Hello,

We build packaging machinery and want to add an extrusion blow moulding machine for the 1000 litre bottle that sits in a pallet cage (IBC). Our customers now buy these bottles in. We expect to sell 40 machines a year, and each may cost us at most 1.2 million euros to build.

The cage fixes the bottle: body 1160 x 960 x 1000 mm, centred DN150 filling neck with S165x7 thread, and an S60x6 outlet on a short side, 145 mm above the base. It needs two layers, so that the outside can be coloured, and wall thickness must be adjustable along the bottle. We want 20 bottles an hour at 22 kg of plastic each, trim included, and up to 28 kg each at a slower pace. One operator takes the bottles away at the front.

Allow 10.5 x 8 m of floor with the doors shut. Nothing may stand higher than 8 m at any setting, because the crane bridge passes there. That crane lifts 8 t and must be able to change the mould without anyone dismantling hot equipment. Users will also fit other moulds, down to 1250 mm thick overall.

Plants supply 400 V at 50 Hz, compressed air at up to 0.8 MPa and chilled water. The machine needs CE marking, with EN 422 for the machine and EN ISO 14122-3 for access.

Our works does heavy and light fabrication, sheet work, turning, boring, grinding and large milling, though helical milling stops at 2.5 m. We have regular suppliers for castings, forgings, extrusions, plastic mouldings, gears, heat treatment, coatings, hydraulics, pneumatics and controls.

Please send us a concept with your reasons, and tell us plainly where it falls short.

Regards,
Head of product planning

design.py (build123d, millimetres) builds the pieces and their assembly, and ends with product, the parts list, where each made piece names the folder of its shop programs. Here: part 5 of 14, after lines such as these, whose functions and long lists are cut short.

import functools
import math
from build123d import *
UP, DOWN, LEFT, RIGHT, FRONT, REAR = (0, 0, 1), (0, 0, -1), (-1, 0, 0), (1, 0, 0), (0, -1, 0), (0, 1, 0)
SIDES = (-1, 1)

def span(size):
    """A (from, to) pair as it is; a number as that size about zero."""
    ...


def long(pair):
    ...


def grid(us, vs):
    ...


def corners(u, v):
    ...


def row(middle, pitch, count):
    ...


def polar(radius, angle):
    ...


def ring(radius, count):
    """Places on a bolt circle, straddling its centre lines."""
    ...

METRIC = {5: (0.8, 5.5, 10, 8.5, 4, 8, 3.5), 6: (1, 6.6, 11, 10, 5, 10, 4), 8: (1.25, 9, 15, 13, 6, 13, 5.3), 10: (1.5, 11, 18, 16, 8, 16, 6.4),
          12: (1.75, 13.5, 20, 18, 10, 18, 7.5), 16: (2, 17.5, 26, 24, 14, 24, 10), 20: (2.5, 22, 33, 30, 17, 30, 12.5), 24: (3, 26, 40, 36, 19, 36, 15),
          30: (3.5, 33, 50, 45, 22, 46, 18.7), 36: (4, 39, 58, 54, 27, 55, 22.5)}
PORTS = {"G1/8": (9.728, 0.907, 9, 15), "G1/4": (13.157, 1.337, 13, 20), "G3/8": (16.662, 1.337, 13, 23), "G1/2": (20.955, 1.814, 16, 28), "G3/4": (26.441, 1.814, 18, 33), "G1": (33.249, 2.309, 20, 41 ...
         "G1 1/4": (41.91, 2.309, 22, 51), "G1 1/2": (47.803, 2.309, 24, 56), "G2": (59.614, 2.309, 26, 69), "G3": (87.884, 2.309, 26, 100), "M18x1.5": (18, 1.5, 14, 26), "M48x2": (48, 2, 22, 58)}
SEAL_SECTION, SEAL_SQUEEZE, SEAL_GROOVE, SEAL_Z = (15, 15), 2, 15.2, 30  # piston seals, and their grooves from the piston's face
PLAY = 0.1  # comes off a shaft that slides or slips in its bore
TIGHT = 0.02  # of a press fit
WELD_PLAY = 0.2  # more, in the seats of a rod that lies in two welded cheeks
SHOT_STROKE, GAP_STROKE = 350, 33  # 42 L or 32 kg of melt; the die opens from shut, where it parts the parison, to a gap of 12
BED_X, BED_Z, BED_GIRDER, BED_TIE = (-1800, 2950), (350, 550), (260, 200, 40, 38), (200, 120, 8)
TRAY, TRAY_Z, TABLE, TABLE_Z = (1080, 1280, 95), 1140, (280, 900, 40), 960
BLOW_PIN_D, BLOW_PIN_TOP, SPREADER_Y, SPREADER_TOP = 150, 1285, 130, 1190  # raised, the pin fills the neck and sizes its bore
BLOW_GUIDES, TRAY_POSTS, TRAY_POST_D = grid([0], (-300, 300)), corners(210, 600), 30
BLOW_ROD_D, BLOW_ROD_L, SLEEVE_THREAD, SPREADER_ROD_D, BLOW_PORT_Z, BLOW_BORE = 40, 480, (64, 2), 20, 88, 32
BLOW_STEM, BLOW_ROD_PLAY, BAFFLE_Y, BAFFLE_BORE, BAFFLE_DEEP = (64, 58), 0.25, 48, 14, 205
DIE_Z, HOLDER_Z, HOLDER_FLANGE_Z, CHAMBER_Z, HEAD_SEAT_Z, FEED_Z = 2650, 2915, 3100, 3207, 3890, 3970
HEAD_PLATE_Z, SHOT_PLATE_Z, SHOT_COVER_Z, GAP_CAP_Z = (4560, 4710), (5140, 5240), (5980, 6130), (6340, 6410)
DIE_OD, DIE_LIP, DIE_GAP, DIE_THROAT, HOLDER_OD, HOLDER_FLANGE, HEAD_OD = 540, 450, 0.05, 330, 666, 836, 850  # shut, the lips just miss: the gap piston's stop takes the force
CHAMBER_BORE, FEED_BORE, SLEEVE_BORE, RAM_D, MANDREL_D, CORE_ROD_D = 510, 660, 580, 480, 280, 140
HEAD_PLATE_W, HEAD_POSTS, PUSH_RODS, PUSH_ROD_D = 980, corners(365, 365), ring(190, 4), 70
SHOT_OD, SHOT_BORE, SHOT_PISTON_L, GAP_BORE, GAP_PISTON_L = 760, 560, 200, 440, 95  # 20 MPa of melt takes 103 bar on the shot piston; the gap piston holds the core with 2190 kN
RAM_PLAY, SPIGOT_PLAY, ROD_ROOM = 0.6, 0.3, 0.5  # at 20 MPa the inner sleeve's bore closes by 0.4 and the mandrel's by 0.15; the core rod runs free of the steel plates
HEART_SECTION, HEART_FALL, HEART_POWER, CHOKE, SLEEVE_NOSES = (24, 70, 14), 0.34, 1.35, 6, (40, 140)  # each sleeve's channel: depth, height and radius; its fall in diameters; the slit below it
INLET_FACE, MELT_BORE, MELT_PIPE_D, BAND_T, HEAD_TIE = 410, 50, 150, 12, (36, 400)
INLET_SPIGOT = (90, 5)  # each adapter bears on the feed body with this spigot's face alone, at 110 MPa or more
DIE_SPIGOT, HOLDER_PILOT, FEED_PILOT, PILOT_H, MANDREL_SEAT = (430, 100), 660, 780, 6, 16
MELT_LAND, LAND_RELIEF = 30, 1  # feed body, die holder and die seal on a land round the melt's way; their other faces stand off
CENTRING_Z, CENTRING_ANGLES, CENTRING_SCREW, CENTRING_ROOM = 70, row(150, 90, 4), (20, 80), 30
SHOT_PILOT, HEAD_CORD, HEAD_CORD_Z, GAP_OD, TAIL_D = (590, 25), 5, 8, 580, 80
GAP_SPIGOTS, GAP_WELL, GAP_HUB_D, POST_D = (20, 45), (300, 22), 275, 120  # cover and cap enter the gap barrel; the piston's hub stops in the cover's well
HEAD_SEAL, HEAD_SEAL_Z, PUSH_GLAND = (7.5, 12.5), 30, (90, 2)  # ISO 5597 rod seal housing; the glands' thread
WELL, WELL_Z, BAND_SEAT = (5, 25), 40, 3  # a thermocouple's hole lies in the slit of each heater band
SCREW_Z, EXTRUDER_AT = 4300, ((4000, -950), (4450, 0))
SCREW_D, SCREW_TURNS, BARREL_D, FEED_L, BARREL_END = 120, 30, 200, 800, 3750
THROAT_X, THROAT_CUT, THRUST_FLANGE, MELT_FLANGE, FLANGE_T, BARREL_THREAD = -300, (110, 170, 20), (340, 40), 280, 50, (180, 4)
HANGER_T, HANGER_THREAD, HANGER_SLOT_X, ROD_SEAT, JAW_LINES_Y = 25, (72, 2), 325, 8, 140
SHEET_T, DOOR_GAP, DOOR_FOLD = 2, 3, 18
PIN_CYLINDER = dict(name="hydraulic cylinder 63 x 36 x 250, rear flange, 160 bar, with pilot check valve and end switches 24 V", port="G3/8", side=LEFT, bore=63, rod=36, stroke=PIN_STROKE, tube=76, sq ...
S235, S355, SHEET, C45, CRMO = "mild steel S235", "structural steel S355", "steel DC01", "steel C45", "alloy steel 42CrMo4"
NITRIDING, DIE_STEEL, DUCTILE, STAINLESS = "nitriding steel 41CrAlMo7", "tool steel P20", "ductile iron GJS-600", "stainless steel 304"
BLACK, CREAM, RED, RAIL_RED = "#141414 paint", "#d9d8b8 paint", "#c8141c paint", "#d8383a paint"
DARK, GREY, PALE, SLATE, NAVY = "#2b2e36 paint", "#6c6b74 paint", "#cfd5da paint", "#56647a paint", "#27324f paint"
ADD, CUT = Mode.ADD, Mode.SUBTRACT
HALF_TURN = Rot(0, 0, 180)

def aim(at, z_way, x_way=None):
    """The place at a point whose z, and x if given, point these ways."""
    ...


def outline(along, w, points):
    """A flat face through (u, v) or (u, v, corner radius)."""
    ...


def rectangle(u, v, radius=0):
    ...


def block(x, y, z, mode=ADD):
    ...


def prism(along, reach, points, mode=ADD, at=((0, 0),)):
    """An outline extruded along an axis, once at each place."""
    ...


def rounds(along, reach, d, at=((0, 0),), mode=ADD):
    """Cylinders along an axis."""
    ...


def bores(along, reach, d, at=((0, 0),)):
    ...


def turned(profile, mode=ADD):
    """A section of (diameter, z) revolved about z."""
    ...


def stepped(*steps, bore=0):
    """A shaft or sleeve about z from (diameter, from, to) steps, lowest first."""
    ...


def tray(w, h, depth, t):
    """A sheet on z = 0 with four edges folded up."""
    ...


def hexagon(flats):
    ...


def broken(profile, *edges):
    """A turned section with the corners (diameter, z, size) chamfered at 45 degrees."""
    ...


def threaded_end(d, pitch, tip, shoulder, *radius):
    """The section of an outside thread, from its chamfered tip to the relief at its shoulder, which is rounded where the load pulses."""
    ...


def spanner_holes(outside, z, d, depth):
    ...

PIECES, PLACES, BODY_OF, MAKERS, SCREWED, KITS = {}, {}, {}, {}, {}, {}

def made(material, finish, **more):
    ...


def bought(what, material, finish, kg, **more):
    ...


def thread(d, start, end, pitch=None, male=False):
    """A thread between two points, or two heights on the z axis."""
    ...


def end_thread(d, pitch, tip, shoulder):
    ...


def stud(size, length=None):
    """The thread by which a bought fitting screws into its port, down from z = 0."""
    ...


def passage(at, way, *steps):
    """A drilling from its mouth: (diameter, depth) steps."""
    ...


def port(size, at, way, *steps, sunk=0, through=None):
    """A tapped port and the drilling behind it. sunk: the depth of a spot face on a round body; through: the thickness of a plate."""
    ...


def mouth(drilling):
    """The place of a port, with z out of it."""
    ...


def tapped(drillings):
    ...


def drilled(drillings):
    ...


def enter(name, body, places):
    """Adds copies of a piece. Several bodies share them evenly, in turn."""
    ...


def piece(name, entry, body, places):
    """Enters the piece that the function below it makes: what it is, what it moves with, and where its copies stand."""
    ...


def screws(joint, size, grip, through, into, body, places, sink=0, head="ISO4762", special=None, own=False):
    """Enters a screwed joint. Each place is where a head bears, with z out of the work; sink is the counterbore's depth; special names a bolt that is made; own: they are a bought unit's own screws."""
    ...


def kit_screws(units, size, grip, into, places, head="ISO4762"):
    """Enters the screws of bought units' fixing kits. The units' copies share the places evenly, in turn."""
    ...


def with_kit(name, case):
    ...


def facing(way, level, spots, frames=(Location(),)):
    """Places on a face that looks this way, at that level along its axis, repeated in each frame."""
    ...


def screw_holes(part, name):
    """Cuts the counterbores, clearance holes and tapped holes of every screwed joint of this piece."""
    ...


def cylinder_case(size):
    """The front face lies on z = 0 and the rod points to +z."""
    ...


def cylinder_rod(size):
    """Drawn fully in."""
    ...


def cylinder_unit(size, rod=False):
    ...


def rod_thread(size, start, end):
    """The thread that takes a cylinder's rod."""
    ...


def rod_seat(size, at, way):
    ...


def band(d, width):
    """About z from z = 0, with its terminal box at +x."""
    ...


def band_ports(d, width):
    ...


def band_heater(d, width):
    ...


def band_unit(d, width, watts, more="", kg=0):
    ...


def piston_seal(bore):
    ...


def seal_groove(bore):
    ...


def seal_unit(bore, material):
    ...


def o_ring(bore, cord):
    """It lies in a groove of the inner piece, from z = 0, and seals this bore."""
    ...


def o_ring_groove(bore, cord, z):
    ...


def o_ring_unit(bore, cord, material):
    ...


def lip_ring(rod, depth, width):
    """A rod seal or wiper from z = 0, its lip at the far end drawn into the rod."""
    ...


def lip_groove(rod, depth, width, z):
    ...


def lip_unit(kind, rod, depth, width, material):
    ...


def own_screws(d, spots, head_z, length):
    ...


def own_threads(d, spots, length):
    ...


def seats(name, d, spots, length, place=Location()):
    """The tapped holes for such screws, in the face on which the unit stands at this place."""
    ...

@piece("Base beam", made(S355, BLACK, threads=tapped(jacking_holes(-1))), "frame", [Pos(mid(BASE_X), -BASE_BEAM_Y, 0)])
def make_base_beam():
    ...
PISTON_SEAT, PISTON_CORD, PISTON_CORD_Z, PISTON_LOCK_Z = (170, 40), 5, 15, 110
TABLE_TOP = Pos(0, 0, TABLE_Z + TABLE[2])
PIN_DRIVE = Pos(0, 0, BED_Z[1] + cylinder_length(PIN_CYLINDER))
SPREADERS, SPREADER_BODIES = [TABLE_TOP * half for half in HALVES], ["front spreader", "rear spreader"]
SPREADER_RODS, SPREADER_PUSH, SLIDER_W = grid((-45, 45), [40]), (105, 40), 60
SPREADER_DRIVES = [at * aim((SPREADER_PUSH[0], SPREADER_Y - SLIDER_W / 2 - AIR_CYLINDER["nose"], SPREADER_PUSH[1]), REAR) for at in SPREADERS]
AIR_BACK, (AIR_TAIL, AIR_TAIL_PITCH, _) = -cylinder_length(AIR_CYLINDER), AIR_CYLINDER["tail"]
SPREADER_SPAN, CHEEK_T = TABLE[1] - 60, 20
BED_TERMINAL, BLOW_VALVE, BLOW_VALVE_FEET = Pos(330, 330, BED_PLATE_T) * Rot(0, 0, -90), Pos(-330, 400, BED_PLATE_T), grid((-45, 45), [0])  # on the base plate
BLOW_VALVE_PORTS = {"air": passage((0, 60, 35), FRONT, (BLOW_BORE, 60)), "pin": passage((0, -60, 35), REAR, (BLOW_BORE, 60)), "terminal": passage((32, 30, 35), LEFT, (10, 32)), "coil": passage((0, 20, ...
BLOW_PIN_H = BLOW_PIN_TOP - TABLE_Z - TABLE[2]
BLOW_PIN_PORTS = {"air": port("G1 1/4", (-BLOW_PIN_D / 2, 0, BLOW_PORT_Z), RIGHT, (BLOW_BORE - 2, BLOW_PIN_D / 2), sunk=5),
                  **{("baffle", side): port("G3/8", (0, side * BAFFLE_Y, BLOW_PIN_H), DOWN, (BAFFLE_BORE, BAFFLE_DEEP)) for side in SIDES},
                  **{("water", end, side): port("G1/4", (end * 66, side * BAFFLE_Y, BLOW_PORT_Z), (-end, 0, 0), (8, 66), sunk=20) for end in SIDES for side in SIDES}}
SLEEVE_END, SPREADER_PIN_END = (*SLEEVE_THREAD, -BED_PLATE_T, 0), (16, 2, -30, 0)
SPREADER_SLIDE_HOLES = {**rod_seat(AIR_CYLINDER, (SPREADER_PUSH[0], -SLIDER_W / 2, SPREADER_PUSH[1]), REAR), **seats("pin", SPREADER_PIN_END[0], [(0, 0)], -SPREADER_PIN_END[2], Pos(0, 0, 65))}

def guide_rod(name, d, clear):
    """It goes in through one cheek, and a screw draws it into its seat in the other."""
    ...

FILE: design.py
@piece("Blow valve", bought("3/2 poppet air valve G1 1/4 with pre-blow regulator and full-bore silencer, 24 V 6 W", "aluminium", DARK, 2.2, threads=own_threads(8, BLOW_VALVE_FEET, 14)), "bed", [PLACES["Blow base plate"][0] * BLOW_VALVE])
def make_blow_valve():
    with BuildPart() as valve:
        block(110, 40, (0, 8))
        block(64, 120, (0, 75))
        block(40, 40, (75, 145))  # pilot coil
        rounds("x", (-150, 0), 56, [(-30, 46)])  # silencer
        own_screws(8, BLOW_VALVE_FEET, 8, 14)
        drilled(BLOW_VALVE_PORTS)
    return valve.part


@piece("Blow guide sleeve", made(DUCTILE, BLACK, threads=[end_thread(*SLEEVE_END)]), "bed", [Pos(x, y, BED_Z[1]) for x, y in BLOW_GUIDES])
def make_blow_guide_sleeve():
    d, top = 80, 400
    with BuildPart() as sleeve:
        turned(broken([(BLOW_ROD_D, SLEEVE_END[2]), *threaded_end(*SLEEVE_END), (d, 0), (d, top), (BLOW_ROD_D, top)], (d, top, 2), (BLOW_ROD_D, top, 2)))
        spanner_holes(d, 40, 8, 8)
    return sleeve.part


@piece("Blow guide rod", made(C45, "chrome"), "blow table", [Pos(x, y, TABLE_Z) for x, y in BLOW_GUIDES])
def make_blow_guide_rod():
    with BuildPart() as rod:
        rounds("z", (-BLOW_ROD_L, 0), BLOW_ROD_D - BLOW_ROD_PLAY)
        screw_holes(rod, "Blow guide rod")
    return rod.part


@piece("Pin cylinder", cylinder_unit(PIN_CYLINDER), "bed", [PIN_DRIVE])
def make_pin_cylinder():
    return with_kit("Pin cylinder", cylinder_case(PIN_CYLINDER))


@piece("Pin cylinder rod", cylinder_unit(PIN_CYLINDER, rod=True), "blow table", [PIN_DRIVE])
def make_pin_cylinder_rod():
    return cylinder_rod(PIN_CYLINDER)


@piece("Blow table", made(S235, BLACK, threads=[rod_thread(PIN_CYLINDER, -TABLE[2], 0)]), "blow table", [TABLE_TOP])
def make_blow_table():
    with BuildPart() as table:
        block(*TABLE[:2], (-TABLE[2], 0))
        bores("z", (-TABLE[2], 0), PIN_CYLINDER["end"][0])
        screw_holes(table, "Blow table")
    return table.part


@piece("Blow pin", made(DIE_STEEL, "blackened steel", threads=tapped(BLOW_PIN_PORTS)), "blow table", [TABLE_TOP])
def make_blow_pin():
    top, (stem, shoulder) = BLOW_PIN_H, BLOW_STEM
    with BuildPart() as pin:
        turned([(0, 0), (130, 0), (130, 22), (stem, 22), (stem, shoulder), (BLOW_PIN_D, shoulder), (BLOW_PIN_D, top - 15), (BLOW_PIN_D - 20, top), (0, top)])
        bores("z", (BLOW_PORT_Z - 20, top), BLOW_BORE)
        drilled(BLOW_PIN_PORTS)
        screw_holes(pin, "Blow pin")
    return pin.part


@piece("Pin baffle", bought("mould cooling baffle G3/8, blade 14 x 200", "brass", "brass", 0.05, threads=[stud("G3/8")]), "blow table", [TABLE_TOP * mouth(BLOW_PIN_PORTS["baffle", side]) for side in SIDES])
def make_pin_baffle():
    d, _, length, _ = PORTS["G3/8"]
    with BuildPart() as baffle:  # the water rises on one side of its blade and falls on the other
        rounds("z", (2 - length, 0), d)
        prism("z", (-6, 0), hexagon(8), CUT)
        block(1.5, BAFFLE_BORE - 0.3, (1 - BAFFLE_DEEP, 2 - length))
        prism("x", 2, rectangle(9, (-32, -length - 2), 4), CUT)
    return baffle.part


@piece("Spreader cheek", made(S235, BLACK), "blow table", [at * Pos(0, SPREADER_SPAN / 2, 0) for at in SPREADERS])
def make_spreader_cheek():
    with BuildPart() as cheek:
        block(140, (0, CHEEK_T), (0, 65))
        for spot, depth in zip(SPREADER_RODS, (ROD_SEAT, CHEEK_T)):
            bores("y", (0, depth), SPREADER_ROD_D + WELD_PLAY, [spot])
        screw_holes(cheek, "Spreader cheek")
    return cheek.part


@piece("Spreader rod", made(C45, "chrome"), "blow table", facing(REAR, 0, SPREADER_RODS[:1], SPREADERS))
def make_spreader_rod():
    return guide_rod("Spreader rod", SPREADER_ROD_D, SPREADER_SPAN)


@piece("Spreader slide", made("bronze CuSn12", "bronze", threads=tapped(SPREADER_SLIDE_HOLES)), SPREADER_BODIES, [at * Pos(0, SPREADER_Y, 0) for at in SPREADERS])
def make_spreader_slide():
    with BuildPart() as slide:
        block((-68, 125), SLIDER_W, (15, 65))
        bores("y", SLIDER_W, SPREADER_ROD_D, SPREADER_RODS)
        drilled(SPREADER_SLIDE_HOLES)
    return slide.part


@piece("Spreader pin", made(C45, "blackened steel", threads=[end_thread(*SPREADER_PIN_END)]), SPREADER_BODIES, [at * Pos(0, SPREADER_Y, 65) for at in SPREADERS])
def make_spreader_pin():
    top = SPREADER_TOP - TABLE_Z - TABLE[2] - 65
    with BuildPart() as pin:
        turned([(0, SPREADER_PIN_END[2]), *threaded_end(*SPREADER_PIN_END), (28, 0), (28, top, 10), (0, top)])
        bores("x", 28, 6, [(0, 15)])  # for a tommy bar
    return pin.part


@piece("Spreader bracket", made(S235, BLACK, threads=[thread(AIR_TAIL, 0, -CHEEK_T, AIR_TAIL_PITCH)]), "blow table", [at * Pos(0, 0, AIR_BACK) for at in SPREADER_DRIVES])
def make_spreader_bracket():
    with BuildPart() as bracket:
        block(60, (-30, SPREADER_PUSH[1]), (-CHEEK_T, 0))
        bores("z", (-CHEEK_T, 0), AIR_TAIL)
    return bracket.part


kit_screws(["Pin cylinder"], (12, 35), 16, "Blow base plate", facing(UP, BED_Z[1] + 16, corners(*PIN_CYLINDER["holes"])))
screws("blow rods", (16, 55), 22, ["Blow table"], ["Blow guide rod"], "blow table", facing(UP, TABLE_Z + 22, BLOW_GUIDES), sink=TABLE[2] - 22)
screws("blow pin", (12, 45), 26, ["Blow table"], ["Blow pin"], "blow table", facing(DOWN, -26, ring(50, 4), [TABLE_TOP]), sink=TABLE[2] - 26)
screws("spreader rods", (8, 25), CHEEK_T - ROD_SEAT, ["Spreader cheek"], ["Spreader rod"], "blow table", facing(REAR, SPREADER_SPAN / 2 + CHEEK_T, SPREADER_RODS[:1], SPREADERS))


@piece("Tray post", made(S235, PALE), "bed", [Pos(x, y, BED_Z[1]) for x, y in TRAY_POSTS])
def make_tray_post():
    with BuildPart() as post:
        rounds("z", (0, TRAY_Z - SHEET_T - BED_Z[1]), TRAY_POST_D)
        screw_holes(post, "Tray post")
    return post.part


@piece("Flash tray", made(STAINLESS, "stainless"), "bed", [aim((0, 0, TRAY_Z), DOWN)])
def make_flash_tray():
    with BuildPart() as cover:
        tray(*TRAY, SHEET_T)
        prism("z", (0, SHEET_T), rectangle(TABLE[0] + 220, TABLE[1] + 50, 20), CUT)
        screw_holes(cover, "Flash tray")
    return cover.part


screws("tray", (8, 16), SHEET_T, ["Flash tray"], ["Tray post"], "bed", facing(UP, TRAY_Z, TRAY_POSTS), head="ISO7380")


# ================================================================ Accumulator head: two layers, ring ram, first in first out

def level(z, turn=0):
    return [Pos(0, 0, z) * Rot(0, 0, turn)]


FEED_H, INLET_Z, COLLAR_H = HEAD_PLATE_Z[0] - FEED_Z, SCREW_Z - FEED_Z, 30
RAM_NOSE_Z, RAM_TOP = 3060, HEAD_PLATE_Z[0] - SHOT_STROKE
# A shot pulls the core down with up to 1450 kN. A tensioner nut clamps the tip to the rod with more than that; the piston's thread is large enough to bear it unclamped
CORE_SPIGOT, CORE_THREAD, CORE_HEAD, AIR_BORE, RELIEF_R = (230, 90), (100, 4), (200, 4), 30, 2.5
CORE_NUT, CORE_NUT_WELL, CORE_FILLETS = (152, 70), (170, 110), (4, 20)  # fillets: at the tip's shoulder, and under the rod's head
CORE_ROD_Z = DIE_Z + CORE_NUT_WELL[1] - CORE_NUT[1] - 5
GAP_PISTON_Z, GAP_HUB_Z = GAP_CAP_Z[0] - GAP_SPIGOTS[1] - GAP_PISTON_L, SHOT_COVER_Z[1] - GAP_WELL[1] + GAP_STROKE
POST_THREAD, PUSH_END, POST_L = (90, 4), (48, 3, 60), SHOT_PLATE_Z[0] - HEAD_PLATE_Z[1]
SHOT_ROOM, COVER_SPIGOT, GAP_BARREL_L = SHOT_COVER_Z[0] - SHOT_PLATE_Z[1], 50, GAP_CAP_Z[0] - SHOT_COVER_Z[1]
DIE_TURN, FEED_BAND_TURN, BODY_BAND_ZS, SLEEVE_DOWEL = -20, 135, row(3470, 180, 3), (10, 30)
SLEEVE_SEATS = [(FEED_BORE / 2 + 10, FEED_H - 2 * COLLAR_H), (SLEEVE_BORE / 2 + 10, FEED_H - COLLAR_H)]  # y and z of the dowel that turns the outer and the inner sleeve to its inlet
BANDS = {"Die heater": (DIE_OD, 240), "Holder heater": (HOLDER_OD, 150), "Flange heater": (HOLDER_FLANGE, 95), "Body heater": (HEAD_OD, 140), "Feed heater": (HEAD_OD, 320),
         "Melt heater": (MELT_PIPE_D, 100), "Elbow heater": (MELT_PIPE_D, 360), "Barrel heater": (BARREL_D, 300), "Nose heater": (BARREL_D, 240)}
CENTRING_R = DIE_SPIGOT[0] / 2 + CENTRING_SCREW[1]
CENTRING = [aim((*polar(CENTRING_R, angle), CENTRING_Z), (*polar(1, angle), 0), UP) for angle in CENTRING_ANGLES]


def wells(name, *heaters):
    """The thermocouple holes of this piece under these bands."""
    for heater in heaters:
        with Locations(*[PLACES[name][0].inverse() * at * aim((-BANDS[heater][0] / 2, 0, WELL_Z), RIGHT) for at in PLACES[heater]]):
            Cylinder(WELL[0] / 2, 2 * WELL[1], mode=CUT)


@piece("Die ring", made(DIE_STEEL, "steel"), "platform", level(DIE_Z, DIE_TURN))
def make_die_ring():
    spigot, shoulder = DIE_SPIGOT[0], HOLDER_Z - DIE_Z - LAND_RELIEF
    top = HOLDER_Z - DIE_Z + DIE_SPIGOT[1]
    with BuildPart() as die:
        turned(broken([(DIE_LIP, 0), (DIE_OD, 0), (DIE_OD, shoulder), (spigot, shoulder), (spigot, top), (DIE_THROAT, top), (DIE_THROAT, 200, 100)], (spigot, top, 3)))
        wells("Die ring", "Die heater")
        screw_holes(die, "Die ring")
    return die.part


@piece("Die holder", made(CRMO, "steel"), "platform", level(HOLDER_Z))
def make_die_holder():
    flange, top, seat, pilot = HOLDER_FLANGE_Z - HOLDER_Z, CHAMBER_Z - HOLDER_Z, DIE_SPIGOT[0] + 2, HOLDER_PILOT - PLAY
    land, nose = CHAMBER_BORE + 2 * MELT_LAND, top + PILOT_H
    with BuildPart() as holder:
        turned([(seat, 0), (HOLDER_OD, 0), (HOLDER_OD, flange), (HOLDER_FLANGE, flange), (HOLDER_FLANGE, top - LAND_RELIEF), (pilot, top - LAND_RELIEF), (pilot, nose - LAND_RELIEF),
                (land, nose - LAND_RELIEF), (land, nose), (CHAMBER_BORE, nose), (CHAMBER_BORE, top),
                (DIE_THROAT, 130, 60), (DIE_THROAT, DIE_SPIGOT[1]), (seat, DIE_SPIGOT[1])])
        with Locations(*[at * Pos(0, 0, -CENTRING_ROOM) for at in CENTRING]):
            Cylinder(METRIC[CENTRING_SCREW[0]][2] / 2, CENTRING_SCREW[1], align=(Align.CENTER, Align.CENTER, Align.MIN), mode=CUT)
        wells("Die holder", "Holder heater", "Flange heater")
        screw_holes(holder, "Die holder")
    return holder.part


@piece("Chamber body", made(CRMO, "blackened steel"), "platform", level(CHAMBER_Z))
def make_chamber_body():
    seat, top = HEAD_SEAT_Z - CHAMBER_Z, FEED_Z - CHAMBER_Z
    with BuildPart() as body:
        turned([(HOLDER_PILOT, 0), (810, 0), (810, 62), (HEAD_OD, 62), (HEAD_OD, seat), (1130, seat), (1130, top), (FEED_PILOT, top), (FEED_PILOT, top - PILOT_H), (FEED_BORE, top - PILOT_H),
                (CHAMBER_BORE, top - 160, 100), (CHAMBER_BORE, PILOT_H), (HOLDER_PILOT, PILOT_H)])
        wells("Chamber body", "Body heater")
        screw_holes(body, "Chamber body")
    return body.part


def dowel_hole(k, d, way):
    y, floor = SLEEVE_SEATS[k]
    bores("z", (floor, floor + way * (SLEEVE_DOWEL[1] / 2 + 2)), d, [(0, y)])


@piece("Feed body", made(CRMO, "blackened steel"), "platform", level(FEED_Z))
def make_feed_body():
    with BuildPart() as body:
        stepped((FEED_BORE + 2 * MELT_LAND, -PILOT_H, LAND_RELIEF - PILOT_H), (FEED_PILOT - PLAY, LAND_RELIEF - PILOT_H, LAND_RELIEF), (980, LAND_RELIEF, 60),
                (HEAD_OD + 2 * BAND_SEAT, 60, 100), (HEAD_OD, 100, FEED_H), bore=FEED_BORE)
        bores("z", (FEED_H - 2 * COLLAR_H, FEED_H), FEED_BORE + 40)
        for along, side in (("x", 1), ("y", -1)):  # the inlets of the inner and the outer layer
            bores(along, (side * INLET_FACE, side * HEAD_OD), MELT_FLANGE + 4, [(0, INLET_Z)])
            bores(along, (side * (INLET_FACE - INLET_SPIGOT[1]), side * HEAD_OD), INLET_SPIGOT[0], [(0, INLET_Z)])
            bores(along, (0, side * HEAD_OD), MELT_BORE, [(0, INLET_Z)])
        dowel_hole(0, SLEEVE_DOWEL[0] - TIGHT, -1)
        wells("Feed body", "Feed heater")
        screw_holes(body, "Feed body")
    return body.part


@piece("Sleeve dowel", {"bought": f"ISO2338 {SLEEVE_DOWEL[0]}x{SLEEVE_DOWEL[1]}"}, "platform", [Pos(0, y, FEED_Z + z - SLEEVE_DOWEL[1] / 2) for y, z in SLEEVE_SEATS])
def make_sleeve_dowel():
    with BuildPart() as pin:
        rounds("z", (0, SLEEVE_DOWEL[1]), SLEEVE_DOWEL[0])
    return pin.part


SLEEVE_TOP = FEED_H + PILOT_H  # the outer collar centres the head plate
OUTER_EYES, INNER_EYES = (seats("eye", 16, grid(span(circle), [0]), 27, Pos(0, 0, SLEEVE_TOP)) for circle in (FEED_BORE, RAM_D + 60))  # to lift and draw them


def heart_z(outside, angle):
    """The channel falls so that the shorter slit makes up for the pressure lost on the way round."""
    return INLET_Z - HEART_FALL * outside * (1 - (1 - abs(angle) / 180) ** HEART_POWER)


def heart_branch(outside, side):
    """The channel's section led half way round along the heart curve, from an inlet at -y."""
    (deep, high, radius), r = HEART_SECTION, outside / 2
    face = outline("y", 0, [(r - deep, -high / 2, radius), (r + 10, -high / 2), (r + 10, high / 2), (r - deep, high / 2, radius)])
    return Solid.make_loft([(Pos(0, 0, heart_z(outside, angle)) * Rot(0, 0, side * angle - 90) * face).outer_wire() for angle in range(0, 181, 10)])


def sleeve_blank(outside, bore, collar, nose):
    """As turned. collar: its diameter and seat; nose: the section under the slit."""
    (rim, seat), low = collar, heart_z(outside, 180)
    with BuildPart() as blank:
        turned(broken([*nose, (outside - 2 * CHOKE, low), (outside - PLAY, low), (outside - PLAY, seat), (rim, seat), (rim, SLEEVE_TOP), (bore, SLEEVE_TOP)], (rim, SLEEVE_TOP, 1.5), (rim, seat, 1.5)))
    return blank.part


def heart_sleeve(blank, outside, bore):
    """From the inlet at -y, two branches run down round the sleeve and meet opposite it; the melt spills from them into the slit all the way round."""
    r, low = outside / 2, heart_z(outside, 180)
    curve = [(-polar(r, angle)[0], heart_z(outside, angle)) for angle in range(0, 151, 25)]
    with BuildPart() as sleeve:
        add(blank)
        prism("x", outside + 2, [(-r - 1, low - 10), (-r - 1, INLET_Z), *curve, (r + 1, curve[-1][1]), (r + 1, low - 10)], CUT)
        stepped((outside - 2 * CHOKE, low - 10, INLET_Z + 10), bore=bore)
        for side in SIDES:
            add(heart_branch(outside, side), mode=CUT)
    return sleeve.part


def outer_sleeve_blank():
    lip = -SLEEVE_NOSES[0]
    blank = sleeve_blank(FEED_BORE, SLEEVE_BORE, (FEED_BORE + 40 - 2 * PLAY, SLEEVE_SEATS[0][1]), [(SLEEVE_BORE, lip), (SLEEVE_BORE + 6, lip), (FEED_BORE - 2 * CHOKE, 0)])
    with BuildPart() as outer:
        add(blank)
        bores("z", (SLEEVE_SEATS[1][1], SLEEVE_TOP), SLEEVE_BORE + 40)
    return outer.part


def inner_sleeve_blank():
    lip = -SLEEVE_NOSES[1]
    return sleeve_blank(SLEEVE_BORE, RAM_D, (SLEEVE_BORE + 39, SLEEVE_SEATS[1][1]), [(RAM_D, lip), (RAM_D + 10, lip), (SLEEVE_BORE - 2 * CHOKE, -SLEEVE_NOSES[0])])


@piece("Outer sleeve", made(NITRIDING, "steel", threads=tapped(OUTER_EYES)), "platform", level(FEED_Z))
def make_outer_sleeve():
    channelled = heart_sleeve(outer_sleeve_blank(), FEED_BORE, SLEEVE_BORE)
    with BuildPart() as outer:
        add(channelled)
        bores("x", (0, FEED_BORE), MELT_BORE, [(0, INLET_Z)])  # the inner layer passes over the channel
        dowel_hole(0, SLEEVE_DOWEL[0] + PLAY, 1)
        dowel_hole(1, SLEEVE_DOWEL[0] - TIGHT, -1)
        drilled(OUTER_EYES)
    return outer.part


@piece("Inner sleeve", made(NITRIDING, "steel", threads=tapped(INNER_EYES)), "platform", level(FEED_Z))
def make_inner_sleeve():
    channelled = heart_sleeve(inner_sleeve_blank(), SLEEVE_BORE, RAM_D)
    with BuildPart() as inner:
        add(channelled, rotation=(0, 0, 90))
        dowel_hole(1, SLEEVE_DOWEL[0] + PLAY, 1)
        drilled(INNER_EYES)
    return inner.part


RAM_SEATS = {at: rod_seat({"end": PUSH_END}, (*at, 0), DOWN)["rod"] for at in PUSH_RODS}


@piece("Ring ram", made(NITRIDING, "steel", threads=tapped(RAM_SEATS)), "ram", level(RAM_TOP))
def make_ring_ram():
    nose, outside = RAM_NOSE_Z - RAM_TOP, RAM_D - RAM_PLAY
    with BuildPart() as ram:
        turned(broken([(MANDREL_D, nose), (MANDREL_D + 20, nose), (outside, nose + 162), (outside, 0), (MANDREL_D, 0)], (outside, 0, 3), (MANDREL_D, 0, 4)))
        drilled(RAM_SEATS)
    return ram.part


FLAG_T, FLAG_W, FLAG_Z, FLAG_SEAT, FLAG_GAP = 8, 40, HEAD_PLATE_Z[1] + 30, PUSH_ROD_D / 2 - 5, 3  # the ram's flag lies in a slot across a push rod


@piece("Push rod", made(CRMO, "chrome", threads=[end_thread(*PUSH_END[:2], -PUSH_END[2], 0)]), "ram", [Pos(x, y, RAM_TOP) for x, y in PUSH_RODS])
def make_push_rod():
    d, top = PUSH_ROD_D - PLAY, SHOT_PLATE_Z[1] - RAM_TOP
    with BuildPart() as rod:
        turned(broken([(0, -PUSH_END[2]), *threaded_end(*PUSH_END[:2], -PUSH_END[2], 0), (d, 0), (d, top), (0, top)], (d, top, 1)))
        spanner_holes(d, 420, 12, 10)  # below the length that runs in the gland
        prism("x", d, rectangle((FLAG_SEAT, d), FLAG_W), CUT, [(0, FLAG_Z - RAM_TOP)])
        screw_holes(rod, "Push rod")
    return rod.part


@piece("Mandrel", made(NITRIDING, "steel"), "platform", level(HOLDER_Z))
def make_mandrel():
    with BuildPart() as mandrel:
        stepped((MANDREL_D - 2 * PLAY, 0, HEAD_PLATE_Z[0] + MANDREL_SEAT - HOLDER_Z), bore=CORE_ROD_D + 5)
        bores("z", (0, CORE_SPIGOT[1] + 5), CORE_SPIGOT[0])
        screw_holes(mandrel, "Mandrel")
    return mandrel.part


CORE_TIP_SEATS = seats("carrier", 20, ring(130, 4), 30, aim((0, 0, 0), DOWN))  # for the cross bar by which it is carried


@piece("Core tip", made(DIE_STEEL, "steel", threads=tapped(CORE_TIP_SEATS)), "core", level(DIE_Z))
def make_core_tip():
    shoulder, spigot, bore, (well, seat) = HOLDER_Z - DIE_Z - 1, CORE_SPIGOT[0] - SPIGOT_PLAY, CORE_THREAD[0] + 1, CORE_NUT_WELL
    top = shoulder + 1 + CORE_SPIGOT[1]
    with BuildPart() as tip:
        turned(broken([(well, 0), (DIE_LIP - 2 * DIE_GAP, 0), (MANDREL_D, 220, 100), (MANDREL_D, shoulder), (spigot, shoulder), (spigot, top), (bore, top), (bore, seat), (well, seat)], (spigot, top, 3), (bore, top, 2)))
        drilled(CORE_TIP_SEATS)
    return tip.part


JACK_BOLT_HEAD = (12, 20)  # flats and height


def tensioner_nut(d, outside, height, bolts):
    """It is run on by hand. Its jack bolts, turned with a hand torque wrench, push it off its hardened washer; all drawn as one"""
    with BuildPart() as nut:
        turned(broken(rectangle((d, outside), (0, height)), (outside, height, 2)))
        prism("z", (height, height + JACK_BOLT_HEAD[1]), hexagon(JACK_BOLT_HEAD[0]), at=ring((d + outside) / 4, bolts))
    return nut.part


def tensioner_unit(size, nut, bolts, torque, preload, kg):
    return bought(f"multi-jackbolt tensioner M{size[0]}x{size[1]} with washer, for 250 C, {bolts} jack bolts M16 at {torque} N m for {preload} kN", "alloy steel", "blackened steel", kg, threads=[thread(size[0], 0, nut[1], size[1])])


@piece("Core nut", tensioner_unit(CORE_THREAD, CORE_NUT, 16, 250, 1800, 6.2), "core", facing(DOWN, DIE_Z + CORE_NUT_WELL[1], [(0, 0)]))
def make_core_nut():
    return tensioner_nut(CORE_THREAD[0], *CORE_NUT, 16)


CORE_ROD_STEPS = tuple(z - CORE_ROD_Z for z in (HOLDER_Z + CORE_SPIGOT[1], GAP_HUB_Z, GAP_PISTON_Z + GAP_PISTON_L - 2, GAP_CAP_Z[1] + 95))
GAP_SEAT_L = 27  # above the thread, the piston is sealed on a seat like the clamp piston's
GAP_SEAT_Z = GAP_PISTON_Z + GAP_PISTON_L - GAP_SEAT_L
CORE_ENDS = (0, CORE_NUT[1] + 25), (CORE_ROD_STEPS[1] + CORE_FILLETS[1], GAP_SEAT_Z - CORE_ROD_Z)
CORE_ROD_PORTS = {"bore": passage((0, 0, 0), UP, (AIR_BORE, CORE_ROD_STEPS[3] - 15)), "air": port("G1/2", (0, TAIL_D / 2, CORE_ROD_STEPS[3] - 25), FRONT, (12, 35), sunk=3)}


@piece("Core rod", made(CRMO, "chrome", threads=[*(thread(d, *end, pitch, True) for (d, pitch), end in zip((CORE_THREAD, CORE_HEAD), CORE_ENDS)), *tapped(CORE_ROD_PORTS)]), "core", level(CORE_ROD_Z))
def make_core_rod():
    (tip, _, tail, top), d, seat, thin = CORE_ROD_STEPS, CORE_ROD_D - PLAY, PISTON_SEAT[0] - PLAY, TAIL_D - PLAY
    (end, pitch), head, ((_, run_out), (under, over)) = CORE_THREAD, CORE_HEAD[0], CORE_ENDS
    waist = end - 1.5 * pitch
    with BuildPart() as rod:  # its bore carries the support air into the parison
        turned(broken([(0, 0), (end, 0), (end, run_out), (waist, run_out + 2 * pitch), (waist, tip, CORE_FILLETS[0]), (d, tip), (d, under, CORE_FILLETS[1]), (head, under), (head, over), (seat, over), (seat, tail),
                       (thin, tail), (thin, top), (0, top)], (end, 0, 3), (d, tip, 2), (head, under, 3), (head, over, 3), (seat, tail, 1.5), (thin, top, 2)))
        o_ring_groove(PISTON_SEAT[0], PISTON_CORD, over + HEAD_CORD_Z)
        turned(rectangle((TAIL_D - 6, TAIL_D), (top - 54, top - 46)), CUT)  # the gap sensor reads this groove
        drilled(CORE_ROD_PORTS)
    return rod.part


SUPPORT_VALVE_PORTS = {"air": passage((0, 0, 70), DOWN, (10, 84)), "coil": passage((60, 0, 35), LEFT, (6, 8))}


@piece("Support air valve", bought("2/2 in-line air valve G1/2 with throttle, 24 V 8 W", "brass", DARK, 0.5, threads=[stud("G1/2")]), "core", [PLACES["Core rod"][0] * mouth(CORE_ROD_PORTS["air"]) * Pos(0, 0, -3)])
def make_support_air_valve():
    with BuildPart() as valve:
        stepped((PORTS["G1/2"][0], 2 - PORTS["G1/2"][2], 0), (26, 0, 70))
        block((-18, 60), 34, (15, 55))
        drilled(SUPPORT_VALVE_PORTS)
    return valve.part


ZONE_BOX, ZONE_BOX_FEET, HEAD_BOX = (300, 140, 90), grid(span(324), [0]), aim((0, HEAD_PLATE_W / 2, long(HEAD_PLATE_Z) / 2), REAR, LEFT)
ZONE_GLANDS = [passage((x, -ZONE_BOX[1] / 2 - 15, z), REAR, (10, 20)) for x, z in grid(row(0, 26, 11), (25, 60))]
ZONE_FEED = passage((ZONE_BOX[0] / 2, 0, 50), LEFT, (32, 20))
SENSOR_FEET = grid([15], span(60))
RAM_SENSOR, GAP_SENSOR = Pos(HEAD_PLATE_W / 2, PUSH_RODS[0][1] + FLAG_SEAT + FLAG_T / 2, long(SHOT_PLATE_Z)) * HALF_TURN, HALF_TURN * Pos(TAIL_D / 2 + 2, 0, long(GAP_CAP_Z))
SENSOR_PLUG = passage((30, 0, 35), LEFT, (6, 8))
HEAD_PLATE_SEATS = seats("box", 6, ZONE_BOX_FEET, 12, HEAD_BOX)


@piece("Head plate", made(S355, DARK, threads=tapped(HEAD_PLATE_SEATS)), "platform", level(HEAD_PLATE_Z[0]))
def make_head_plate():
    through = (0, long(HEAD_PLATE_Z))
    with BuildPart() as top:
        block(HEAD_PLATE_W, HEAD_PLATE_W, through)
        bores("z", (0, PILOT_H), FEED_BORE + 40)
        bores("z", (0, MANDREL_SEAT), MANDREL_D)
        bores("z", through, CORE_ROD_D + 5)
        bores("z", through, PUSH_ROD_D + 2, PUSH_RODS)
        bores("z", through, POST_THREAD[0] + 3 * PLAY, HEAD_POSTS)
        drilled(HEAD_PLATE_SEATS)
        screw_holes(top, "Head plate")
    return top.part


def position_sensor(height):
    """It stands on z = 0 and looks to -x."""
    with BuildPart() as sensor:
        block((0, 30), 80, (0, 8))
        block((0, 30), 40, (0, height))
        own_screws(6, SENSOR_FEET, 8, 12)
        drilled({"plug": SENSOR_PLUG})
    return sensor.part


def sensor_unit(reach):
    return bought(f"inductive position sensor {reach} mm on foot, 24 V, 4 to 20 mA", "aluminium", "blackened steel", 0.15 + reach / 500, threads=own_threads(6, SENSOR_FEET, 12))


@piece("Ram sensor", sensor_unit(360), "platform", [Pos(0, 0, SHOT_PLATE_Z[0]) * RAM_SENSOR])
def make_ram_sensor():
    return position_sensor(390)  # on the shot plate, which the oil keeps under 60 C


@piece("Ram flag", made(S235, DARK), "ram", [Pos(0, PUSH_RODS[0][1] + FLAG_SEAT, FLAG_Z)])
def make_ram_flag():
    """It carries the ram's travel out of the heat, round the shot plate's edge, to the sensor"""
    root, half_w, tip, top = PUSH_RODS[0][0] - 25, FLAG_W / 2 - 1.5 * PLAY, HEAD_PLATE_W / 2 + FLAG_GAP, SHOT_PLATE_Z[1] + 30 - FLAG_Z
    inner, outer = tip + 15, tip + 15 + FLAG_W
    with BuildPart() as flag:
        prism("y", (0, FLAG_T), [(root, -half_w), (outer, -half_w, 20), (outer, top, 20), (tip, top), (tip, top - 15), (inner, top - 15, 5), (inner, half_w, 10), (root, half_w)])
        screw_holes(flag, "Ram flag")
    return flag.part


# Each post takes 597 kN in a shot. Its lower end is clamped with half as much again; its upper thread is large enough to bear the load unclamped
POST_NUT, POST_HEAD, POST_COLLAR = (140, 62), (POST_D, 4), (140, 20)
POST_FOOT, POST_TOP = -long(HEAD_PLATE_Z) - POST_NUT[1] - 5, (*POST_HEAD, POST_L + long(SHOT_PLATE_Z) - 2, POST_L)


@piece("Head post", made(CRMO, "chrome", threads=[thread(POST_THREAD[0], POST_FOOT, POST_FOOT + POST_NUT[1] + 25, POST_THREAD[1], True), end_thread(*POST_TOP)]), "platform", [Pos(x, y, HEAD_PLATE_Z[1]) for x, y in HEAD_POSTS])
def make_head_post():
    collar, under = POST_COLLAR[0], POST_L - POST_COLLAR[1]
    with BuildPart() as post:
        turned([(0, POST_FOOT), *threaded_end(*POST_THREAD, POST_FOOT, 0, RELIEF_R), (POST_D, 0), (POST_D, under, 8), (collar, under), (collar, POST_L), *threaded_end(*POST_TOP, RELIEF_R)[::-1], (0, POST_TOP[2])])
        spanner_holes(POST_D, 60, 20, 16)  # a bar seats its collar on the shot plate
    return post.part


@piece("Head post nut", tensioner_unit(POST_THREAD, POST_NUT, 12, 170, 900, 4.8), "platform", facing(DOWN, HEAD_PLATE_Z[0], HEAD_POSTS))
def make_head_post_nut():
    return tensioner_nut(POST_THREAD[0], *POST_NUT, 12)


SHOT_GALLERY = SHOT_BORE - 50
SHOT_PLATE_PORTS = {"under": port("G1 1/4", (HEAD_PLATE_W / 2, 0, long(SHOT_PLATE_Z) - 48), LEFT, (30, 240)), "riser": passage(((SHOT_BORE + SHOT_GALLERY) / 4, 0, long(SHOT_PLATE_Z)), DOWN, (24, 45)),
                    **seats("sensor", 6, SENSOR_FEET, 12, RAM_SENSOR)}


@piece("Shot plate", made(S355, DARK, threads=[*(thread(d, (*at, 0), (*at, long(SHOT_PLATE_Z)), pitch) for (d, pitch), spots in ((POST_HEAD, HEAD_POSTS), (PUSH_GLAND, PUSH_RODS)) for at in spots),
                                               *tapped(SHOT_PLATE_PORTS)]), "platform", level(SHOT_PLATE_Z[0]))
def make_shot_plate():
    top = long(SHOT_PLATE_Z)
    with BuildPart() as base:
        block(HEAD_PLATE_W, HEAD_PLATE_W, (0, top))
        bores("z", (0, top), CORE_ROD_D + ROD_ROOM)
        lip_groove(CORE_ROD_D, *HEAD_SEAL, HEAD_SEAL_Z)
        turned(rectangle((SHOT_GALLERY, SHOT_PILOT[0]), (top - SHOT_PILOT[1], top)), CUT)
        bores("z", (0, top), PUSH_GLAND[0], PUSH_RODS)
        bores("z", (0, top), POST_HEAD[0], HEAD_POSTS)
        drilled(SHOT_PLATE_PORTS)
        screw_holes(base, "Shot plate")
    return base.part


@piece("Push rod gland", bought(f"rod gland cartridge {PUSH_ROD_D}, M90x2, with FKM seals and wiper, 210 bar", "bronze CuSn12", "bronze", 1.8, threads=[thread(PUSH_GLAND[0], 0, 60, PUSH_GLAND[1], True)]), "platform",
       [Pos(x, y, SHOT_PLATE_Z[0]) for x, y in PUSH_RODS])
def make_push_rod_gland():
    with BuildPart() as gland:
        stepped((PUSH_GLAND[0] + 15, -15, 0), (PUSH_GLAND[0], 0, 60), bore=PUSH_ROD_D)
        spanner_holes(PUSH_GLAND[0] + 15, -7.5, 8, 8)
    return gland.part


SHOT_BARREL_PORTS = {"top": port("G1 1/2", (0, -SHOT_OD / 2, SHOT_ROOM - 30), REAR, (36, 110), sunk=3)}


@piece("Shot barrel", made(S355, DARK, threads=tapped(SHOT_BARREL_PORTS)), "platform", level(SHOT_PLATE_Z[1]))
def make_shot_barrel():
    (seat, deep), top = SHOT_PILOT, SHOT_ROOM + COVER_SPIGOT
    with BuildPart() as barrel:
        turned(broken([(SHOT_BORE, 1 - deep), (seat - PLAY, 1 - deep), (seat - PLAY, 0), (SHOT_OD, 0), (SHOT_OD, top), (seat, top), (seat, SHOT_ROOM - 1), (SHOT_BORE, SHOT_ROOM - 1)],
                      (seat - PLAY, 1 - deep, 1.5), (seat, top, 3), (SHOT_BORE, SHOT_ROOM - 1, 4)))
        o_ring_groove(seat, HEAD_CORD, HEAD_CORD_Z - deep)
        drilled(SHOT_BARREL_PORTS)
        screw_holes(barrel, "Shot barrel")
    return barrel.part


@piece("Shot O-ring", o_ring_unit(SHOT_PILOT[0], HEAD_CORD, "FKM rubber"), "platform", level(SHOT_PLATE_Z[1] + HEAD_CORD_Z - SHOT_PILOT[1]) + level(SHOT_COVER_Z[0] + HEAD_CORD_Z))
def make_shot_o_ring():
    return o_ring(SHOT_PILOT[0], HEAD_CORD)

@piece("Shot piston", made(DUCTILE, "steel"), "ram", level(SHOT_PLATE_Z[1]))
def make_shot_piston():
    d, top = SHOT_BORE - 2 * PLAY, SHOT_ROOM - SHOT_STROKE
    with BuildPart() as piston:
        turned(broken([(CORE_ROD_D, 0), (d, 0), (d, SHOT_PISTON_L), (200, SHOT_PISTON_L), (200, top), (CORE_ROD_D, top)], (d, 0, 3), (d, SHOT_PISTON_L, 3), (CORE_ROD_D, top, 3)))
        seal_groove(SHOT_BORE)
        lip_groove(CORE_ROD_D, *HEAD_SEAL, HEAD_SEAL_Z)
        screw_holes(piston, "Shot piston")
    return piston.part

@piece("Shot piston seal", seal_unit(SHOT_BORE, "FKM rubber"), "ram", [PLACES["Shot piston"][0] * Pos(0, 0, SEAL_Z)])
def make_shot_piston_seal():
    return piston_seal(SHOT_BORE)


@piece("Core rod seal", lip_unit("double-acting rod seal", CORE_ROD_D, *HEAD_SEAL, "FKM rubber"), ["platform", "ram", "platform"], [Pos(0, 0, z + HEAD_SEAL_Z) for z in (*SHOT_PLATE_Z, SHOT_COVER_Z[0])])
def make_core_rod_seal():
    return lip_ring(CORE_ROD_D, *HEAD_SEAL)


@piece("Shot cover", made(S355, DARK), "platform", level(SHOT_COVER_Z[0]))
def make_shot_cover():
    spigot, upper, bore, (well, deep) = SHOT_PILOT[0] - PLAY, GAP_BORE - PLAY, CORE_ROD_D + ROD_ROOM, GAP_WELL
    top, rim = long(SHOT_COVER_Z), long(SHOT_COVER_Z) + GAP_SPIGOTS[0]
    with BuildPart() as cover:
        turned(broken([(bore, 0), (spigot, 0), (spigot, COVER_SPIGOT), (SHOT_OD, COVER_SPIGOT), (SHOT_OD, top), (upper, top), (upper, rim), (well, rim), (well, top - deep), (bore, top - deep)], (spigot, 0, 2), (upper, rim, 2)))
        o_ring_groove(SHOT_PILOT[0], HEAD_CORD, HEAD_CORD_Z)
        o_ring_groove(GAP_BORE, HEAD_CORD, top + HEAD_CORD_Z)
        lip_groove(CORE_ROD_D, *HEAD_SEAL, HEAD_SEAL_Z)
        screw_holes(cover, "Shot cover")
    return cover.part


GAP_BARREL_PORTS = {"under": port("G3/8", (0, -GAP_OD / 2, 32), REAR, (12, 75), sunk=2)}


@piece("Gap barrel", made(S355, DARK, threads=tapped(GAP_BARREL_PORTS)), "platform", level(SHOT_COVER_Z[1]))
def make_gap_barrel():
    with BuildPart() as barrel:
        turned(broken(rectangle((GAP_BORE, GAP_OD), (0, GAP_BARREL_L)), (GAP_BORE, 0, 3), (GAP_BORE, GAP_BARREL_L, 4)))
        drilled(GAP_BARREL_PORTS)
    return barrel.part


@piece("Gap O-ring", o_ring_unit(GAP_BORE, HEAD_CORD, "FKM rubber"), "platform", [Pos(0, 0, z + HEAD_CORD_Z) for z in (SHOT_COVER_Z[1], GAP_CAP_Z[0] - GAP_SPIGOTS[1])])
def make_gap_o_ring():
    return o_ring(GAP_BORE, HEAD_CORD)


GAP_THREAD_Z = (GAP_HUB_Z - GAP_PISTON_Z, GAP_PISTON_L - GAP_SEAT_L - 2 * CORE_HEAD[1])


@piece("Gap piston", made(DUCTILE, "steel", threads=[thread(CORE_HEAD[0], *GAP_THREAD_Z, CORE_HEAD[1])]), "core", level(GAP_PISTON_Z))
def make_gap_piston():
    d, seat, bore, (foot, relief), step = GAP_BORE - 2 * PLAY, PISTON_SEAT[0], CORE_HEAD[0], GAP_THREAD_Z, GAP_PISTON_L - GAP_SEAT_L
    with BuildPart() as piston:
        turned(broken([(bore, foot), (GAP_HUB_D, foot), (GAP_HUB_D, 0, 10), (d, 0), (d, GAP_PISTON_L), (seat, GAP_PISTON_L), (seat, step), (bore, step)], (d, 0, 2), (d, GAP_PISTON_L, 2), (seat, step, 1.5)))
        bores("z", (relief, step), bore + 2)
        seal_groove(GAP_BORE)
        bores("z", (GAP_PISTON_L - 15, GAP_PISTON_L), 16, grid([0], span(340)))  # for the pin spanner
    return piston.part


@piece("Gap piston seal", seal_unit(GAP_BORE, "FKM rubber"), "core", [PLACES["Gap piston"][0] * Pos(0, 0, SEAL_Z)])
def make_gap_piston_seal():
    return piston_seal(GAP_BORE)


CORE_O_RING = enter("Piston O-ring", "core", level(GAP_SEAT_Z + HEAD_CORD_Z))


CAP_EYES, GAP_CAP_T = [(-270, 0), (270, 0)], long(GAP_CAP_Z)
GAP_CAP_PORTS = {"over": port("G3/8", (130, 0, GAP_CAP_T), DOWN, (12, GAP_CAP_T + GAP_SPIGOTS[1])), **seats("eye", 24, CAP_EYES, 36, Pos(0, 0, GAP_CAP_T)), **seats("sensor", 6, SENSOR_FEET, 12, GAP_SENSOR)}


@piece("Gap cap", made(S355, DARK, threads=tapped(GAP_CAP_PORTS)), "platform", level(GAP_CAP_Z[0]))
def make_gap_cap():
    d, bore, spigot, foot = SHOT_OD - 20, TAIL_D + ROD_ROOM, GAP_BORE - PLAY, -GAP_SPIGOTS[1]
    with BuildPart() as cap:
        turned(broken([(bore, foot), (spigot, foot), (spigot, 0), (d, 0), (d, GAP_CAP_T), (bore, GAP_CAP_T)], (d, GAP_CAP_T, 12), (spigot, foot, 2)))
        o_ring_groove(GAP_BORE, HEAD_CORD, foot + HEAD_CORD_Z)
        turned(rectangle((240, 280), (foot, foot + 4)), CUT)  # lets the oil in over the piston
        lip_groove(TAIL_D, *HEAD_SEAL, HEAD_SEAL_Z)
        drilled(GAP_CAP_PORTS)
        screw_holes(cap, "Gap cap")
    return cap.part


@piece("Tail seal", lip_unit("rod seal", TAIL_D, *HEAD_SEAL, "FKM rubber"), "platform", facing(DOWN, GAP_CAP_Z[0] + HEAD_SEAL_Z + HEAD_SEAL[1], [(0, 0)]))
def make_tail_seal():
    return lip_ring(TAIL_D, *HEAD_SEAL)


@piece("Gap sensor", sensor_unit(40), "platform", [PLACES["Gap cap"][0] * GAP_SENSOR])
def make_gap_sensor():
    return position_sensor(60)


TIE_SOCKET_Z = 16


@piece("Head tie bolt", made(CRMO, "blackened steel", threads=[thread(HEAD_TIE[0], 90 - HEAD_TIE[1], -HEAD_TIE[1], male=True)]), "platform", [])
def make_head_tie_bolt():
    (d, length), (head, key) = HEAD_TIE, METRIC[HEAD_TIE[0]][3:5]
    with BuildPart() as bolt:
        turned(broken([(0, -length), (d, -length), (d, 0), (head, 0), (head, d), (0, d)], (d, -length, 3), (head, d, 2)))
        bores("z", (TIE_SOCKET_Z - 3, d), key - 1)  # room for the broach's chips
        prism("z", (TIE_SOCKET_Z, d), hexagon(key), CUT)
    return bolt.part


HEAD_EYE_BOLTS = enter("Eye bolt", "platform", [Pos(x, y, GAP_CAP_Z[1]) * Rot(0, 0, 90) for x, y in CAP_EYES])  # under a spreader, the two carry the whole head of 12 t


SERVO_BLOCK, SERVO_VALVE_Y, SERVO_BLOCK_W, SERVO_BLOCK_Y, SERVO_BLOCK_Z = Pos(25, 0, GAP_CAP_Z[1]), -455, 130, (-510, -390, -140), (-110, 80)
NG6 = [(x - 20.25, 15.5 - y) for x, y in ((0, 0), (40.5, -0.75), (40.5, 31.75), (0, 31))]  # ISO 4401-03
NG6_PORTS = {name: (x - 20.25, 15.5 - y) for name, (x, y) in dict(T=(21.5, 5.1), A=(12.7, 15.5), B=(30.2, 15.5), P=(21.5, 25.9), pin=(33, 31.75)).items()}
SERVO_SPOTS = {name: (x, y + SERVO_VALVE_Y) for name, (x, y) in NG6_PORTS.items()}
SERVO_BLOCK_PORTS = {**{name: passage((*SERVO_SPOTS[name], SERVO_BLOCK_Z[1]), DOWN, size) for name, size in dict(T=(7, 150), A=(7, 190), B=(7, 30), P=(7, 155), pin=(4, 6)).items()},
                     "pressure": port("G1/2", (SERVO_SPOTS["P"][0], SERVO_BLOCK_Y[0], -70), REAR, (8, 52)), "return": port("G1/2", (SERVO_BLOCK_W / 2, SERVO_SPOTS["T"][1], -65), LEFT, (8, 66)),
                     "under": port("G3/8", (*SERVO_SPOTS["A"], SERVO_BLOCK_Z[0]), UP), "over": port("G3/8", (SERVO_SPOTS["B"][0] + 3, SERVO_BLOCK_Y[2], 55), FRONT, (8, 317)),
                     **seats("valve", 5, NG6, 8, Pos(0, SERVO_VALVE_Y, SERVO_BLOCK_Z[1]))}
SERVO_VALVE_PORTS = {"plug": passage((80, 0, 22), LEFT, (6, 8)), **{name: passage((*NG6_PORTS[name], 0), UP, (7, 15)) for name in "PTAB"}}


@piece("Servo valve block", made(C45, DARK, threads=tapped(SERVO_BLOCK_PORTS)), "platform", [SERVO_BLOCK])
def make_servo_valve_block():
    (front, knee, rear), (foot, top) = SERVO_BLOCK_Y, SERVO_BLOCK_Z
    with BuildPart() as manifold:
        prism("x", SERVO_BLOCK_W, [(rear, 0), (rear, top), (front, top), (front, foot), (knee, foot), (knee, 0, 10)])
        drilled(SERVO_BLOCK_PORTS)
        screw_holes(manifold, "Servo valve block")
    return manifold.part


@piece("Servo valve", bought("servo valve NG6 with port O-rings, 75 L/min, 24 V 30 W", "aluminium", "aluminium", 1.9, threads=own_threads(5, NG6, 8)), "platform", [SERVO_BLOCK * Pos(0, SERVO_VALVE_Y, SERVO_BLOCK_Z[1])])
def make_servo_valve():
    with BuildPart() as valve:
        block(110, 48, (0, 42))
        prism("z", (42, 85), rectangle(28, 46, 6))
        rounds("x", (55, 80), 28, [(0, 22)])
        own_screws(5, NG6, 42, 8)
        drilled(SERVO_VALVE_PORTS)
    return valve.part


@piece("Die heater", band_unit(*BANDS["Die heater"], 8000), "platform", level(DIE_Z + 15, DIE_TURN))
def make_die_heater():
    return band_heater(*BANDS["Die heater"])


@piece("Holder heater", band_unit(*BANDS["Holder heater"], 7000), "platform", level(HOLDER_Z + 3, -90))
def make_holder_heater():
    with BuildPart() as heater:
        band(*BANDS["Holder heater"])
        with Locations(*[PLACES["Holder heater"][0].inverse() * PLACES["Die holder"][0] * at for at in CENTRING]):  # the key reaches the centring screws here
            Cylinder(12, 120, mode=CUT)
    return heater.part


@piece("Flange heater", band_unit(*BANDS["Flange heater"], 6000), "platform", level(HOLDER_FLANGE_Z + 6, -90))
def make_flange_heater():
    return band_heater(*BANDS["Flange heater"])


@piece("Body heater", band_unit(*BANDS["Body heater"], 11000), "platform", [at for z in BODY_BAND_ZS for at in level(z, -90)])
def make_body_heater():
    return band_heater(*BANDS["Body heater"])


FEED_CIRCUIT_ZS = span(140)  # the second and third circuits' terminal boxes, from the first
FEED_LEADS = {z: {**lead, "at": tuple(Vector(lead["at"]) + Vector(0, 0, z))} for z in FEED_CIRCUIT_ZS for lead in [band_ports(*BANDS["Feed heater"])["lead"]]}


@piece("Feed heater", band_unit(*BANDS["Feed heater"], 26000, ", wound as three circuits of 21.7 A"), "platform", level(FEED_Z + 100, FEED_BAND_TURN))
def make_feed_heater():
    with BuildPart() as heater:
        band(*BANDS["Feed heater"])
        for x, _, z in (lead["at"] for lead in FEED_LEADS.values()):
            prism("x", (HEAD_OD / 2 + BAND_T / 2, x), rectangle(45, 45), at=[(0, z)])
        drilled(FEED_LEADS)
        with Locations(*[PLACES["Feed heater"][0].inverse() * aim((0, 0, SCREW_Z), way) for way in (RIGHT, FRONT)]):  # round both inlets
            Cylinder(MELT_FLANGE / 2 + 10, HEAD_OD, align=(Align.CENTER, Align.CENTER, Align.MIN), mode=CUT)
    return heater.part


screws("die ring", (20, 80), 50, ["Die ring"], ["Die holder"], "platform", facing(DOWN, HOLDER_Z - 50, ring(246, 6)), sink=HOLDER_Z - 50 - DIE_Z)
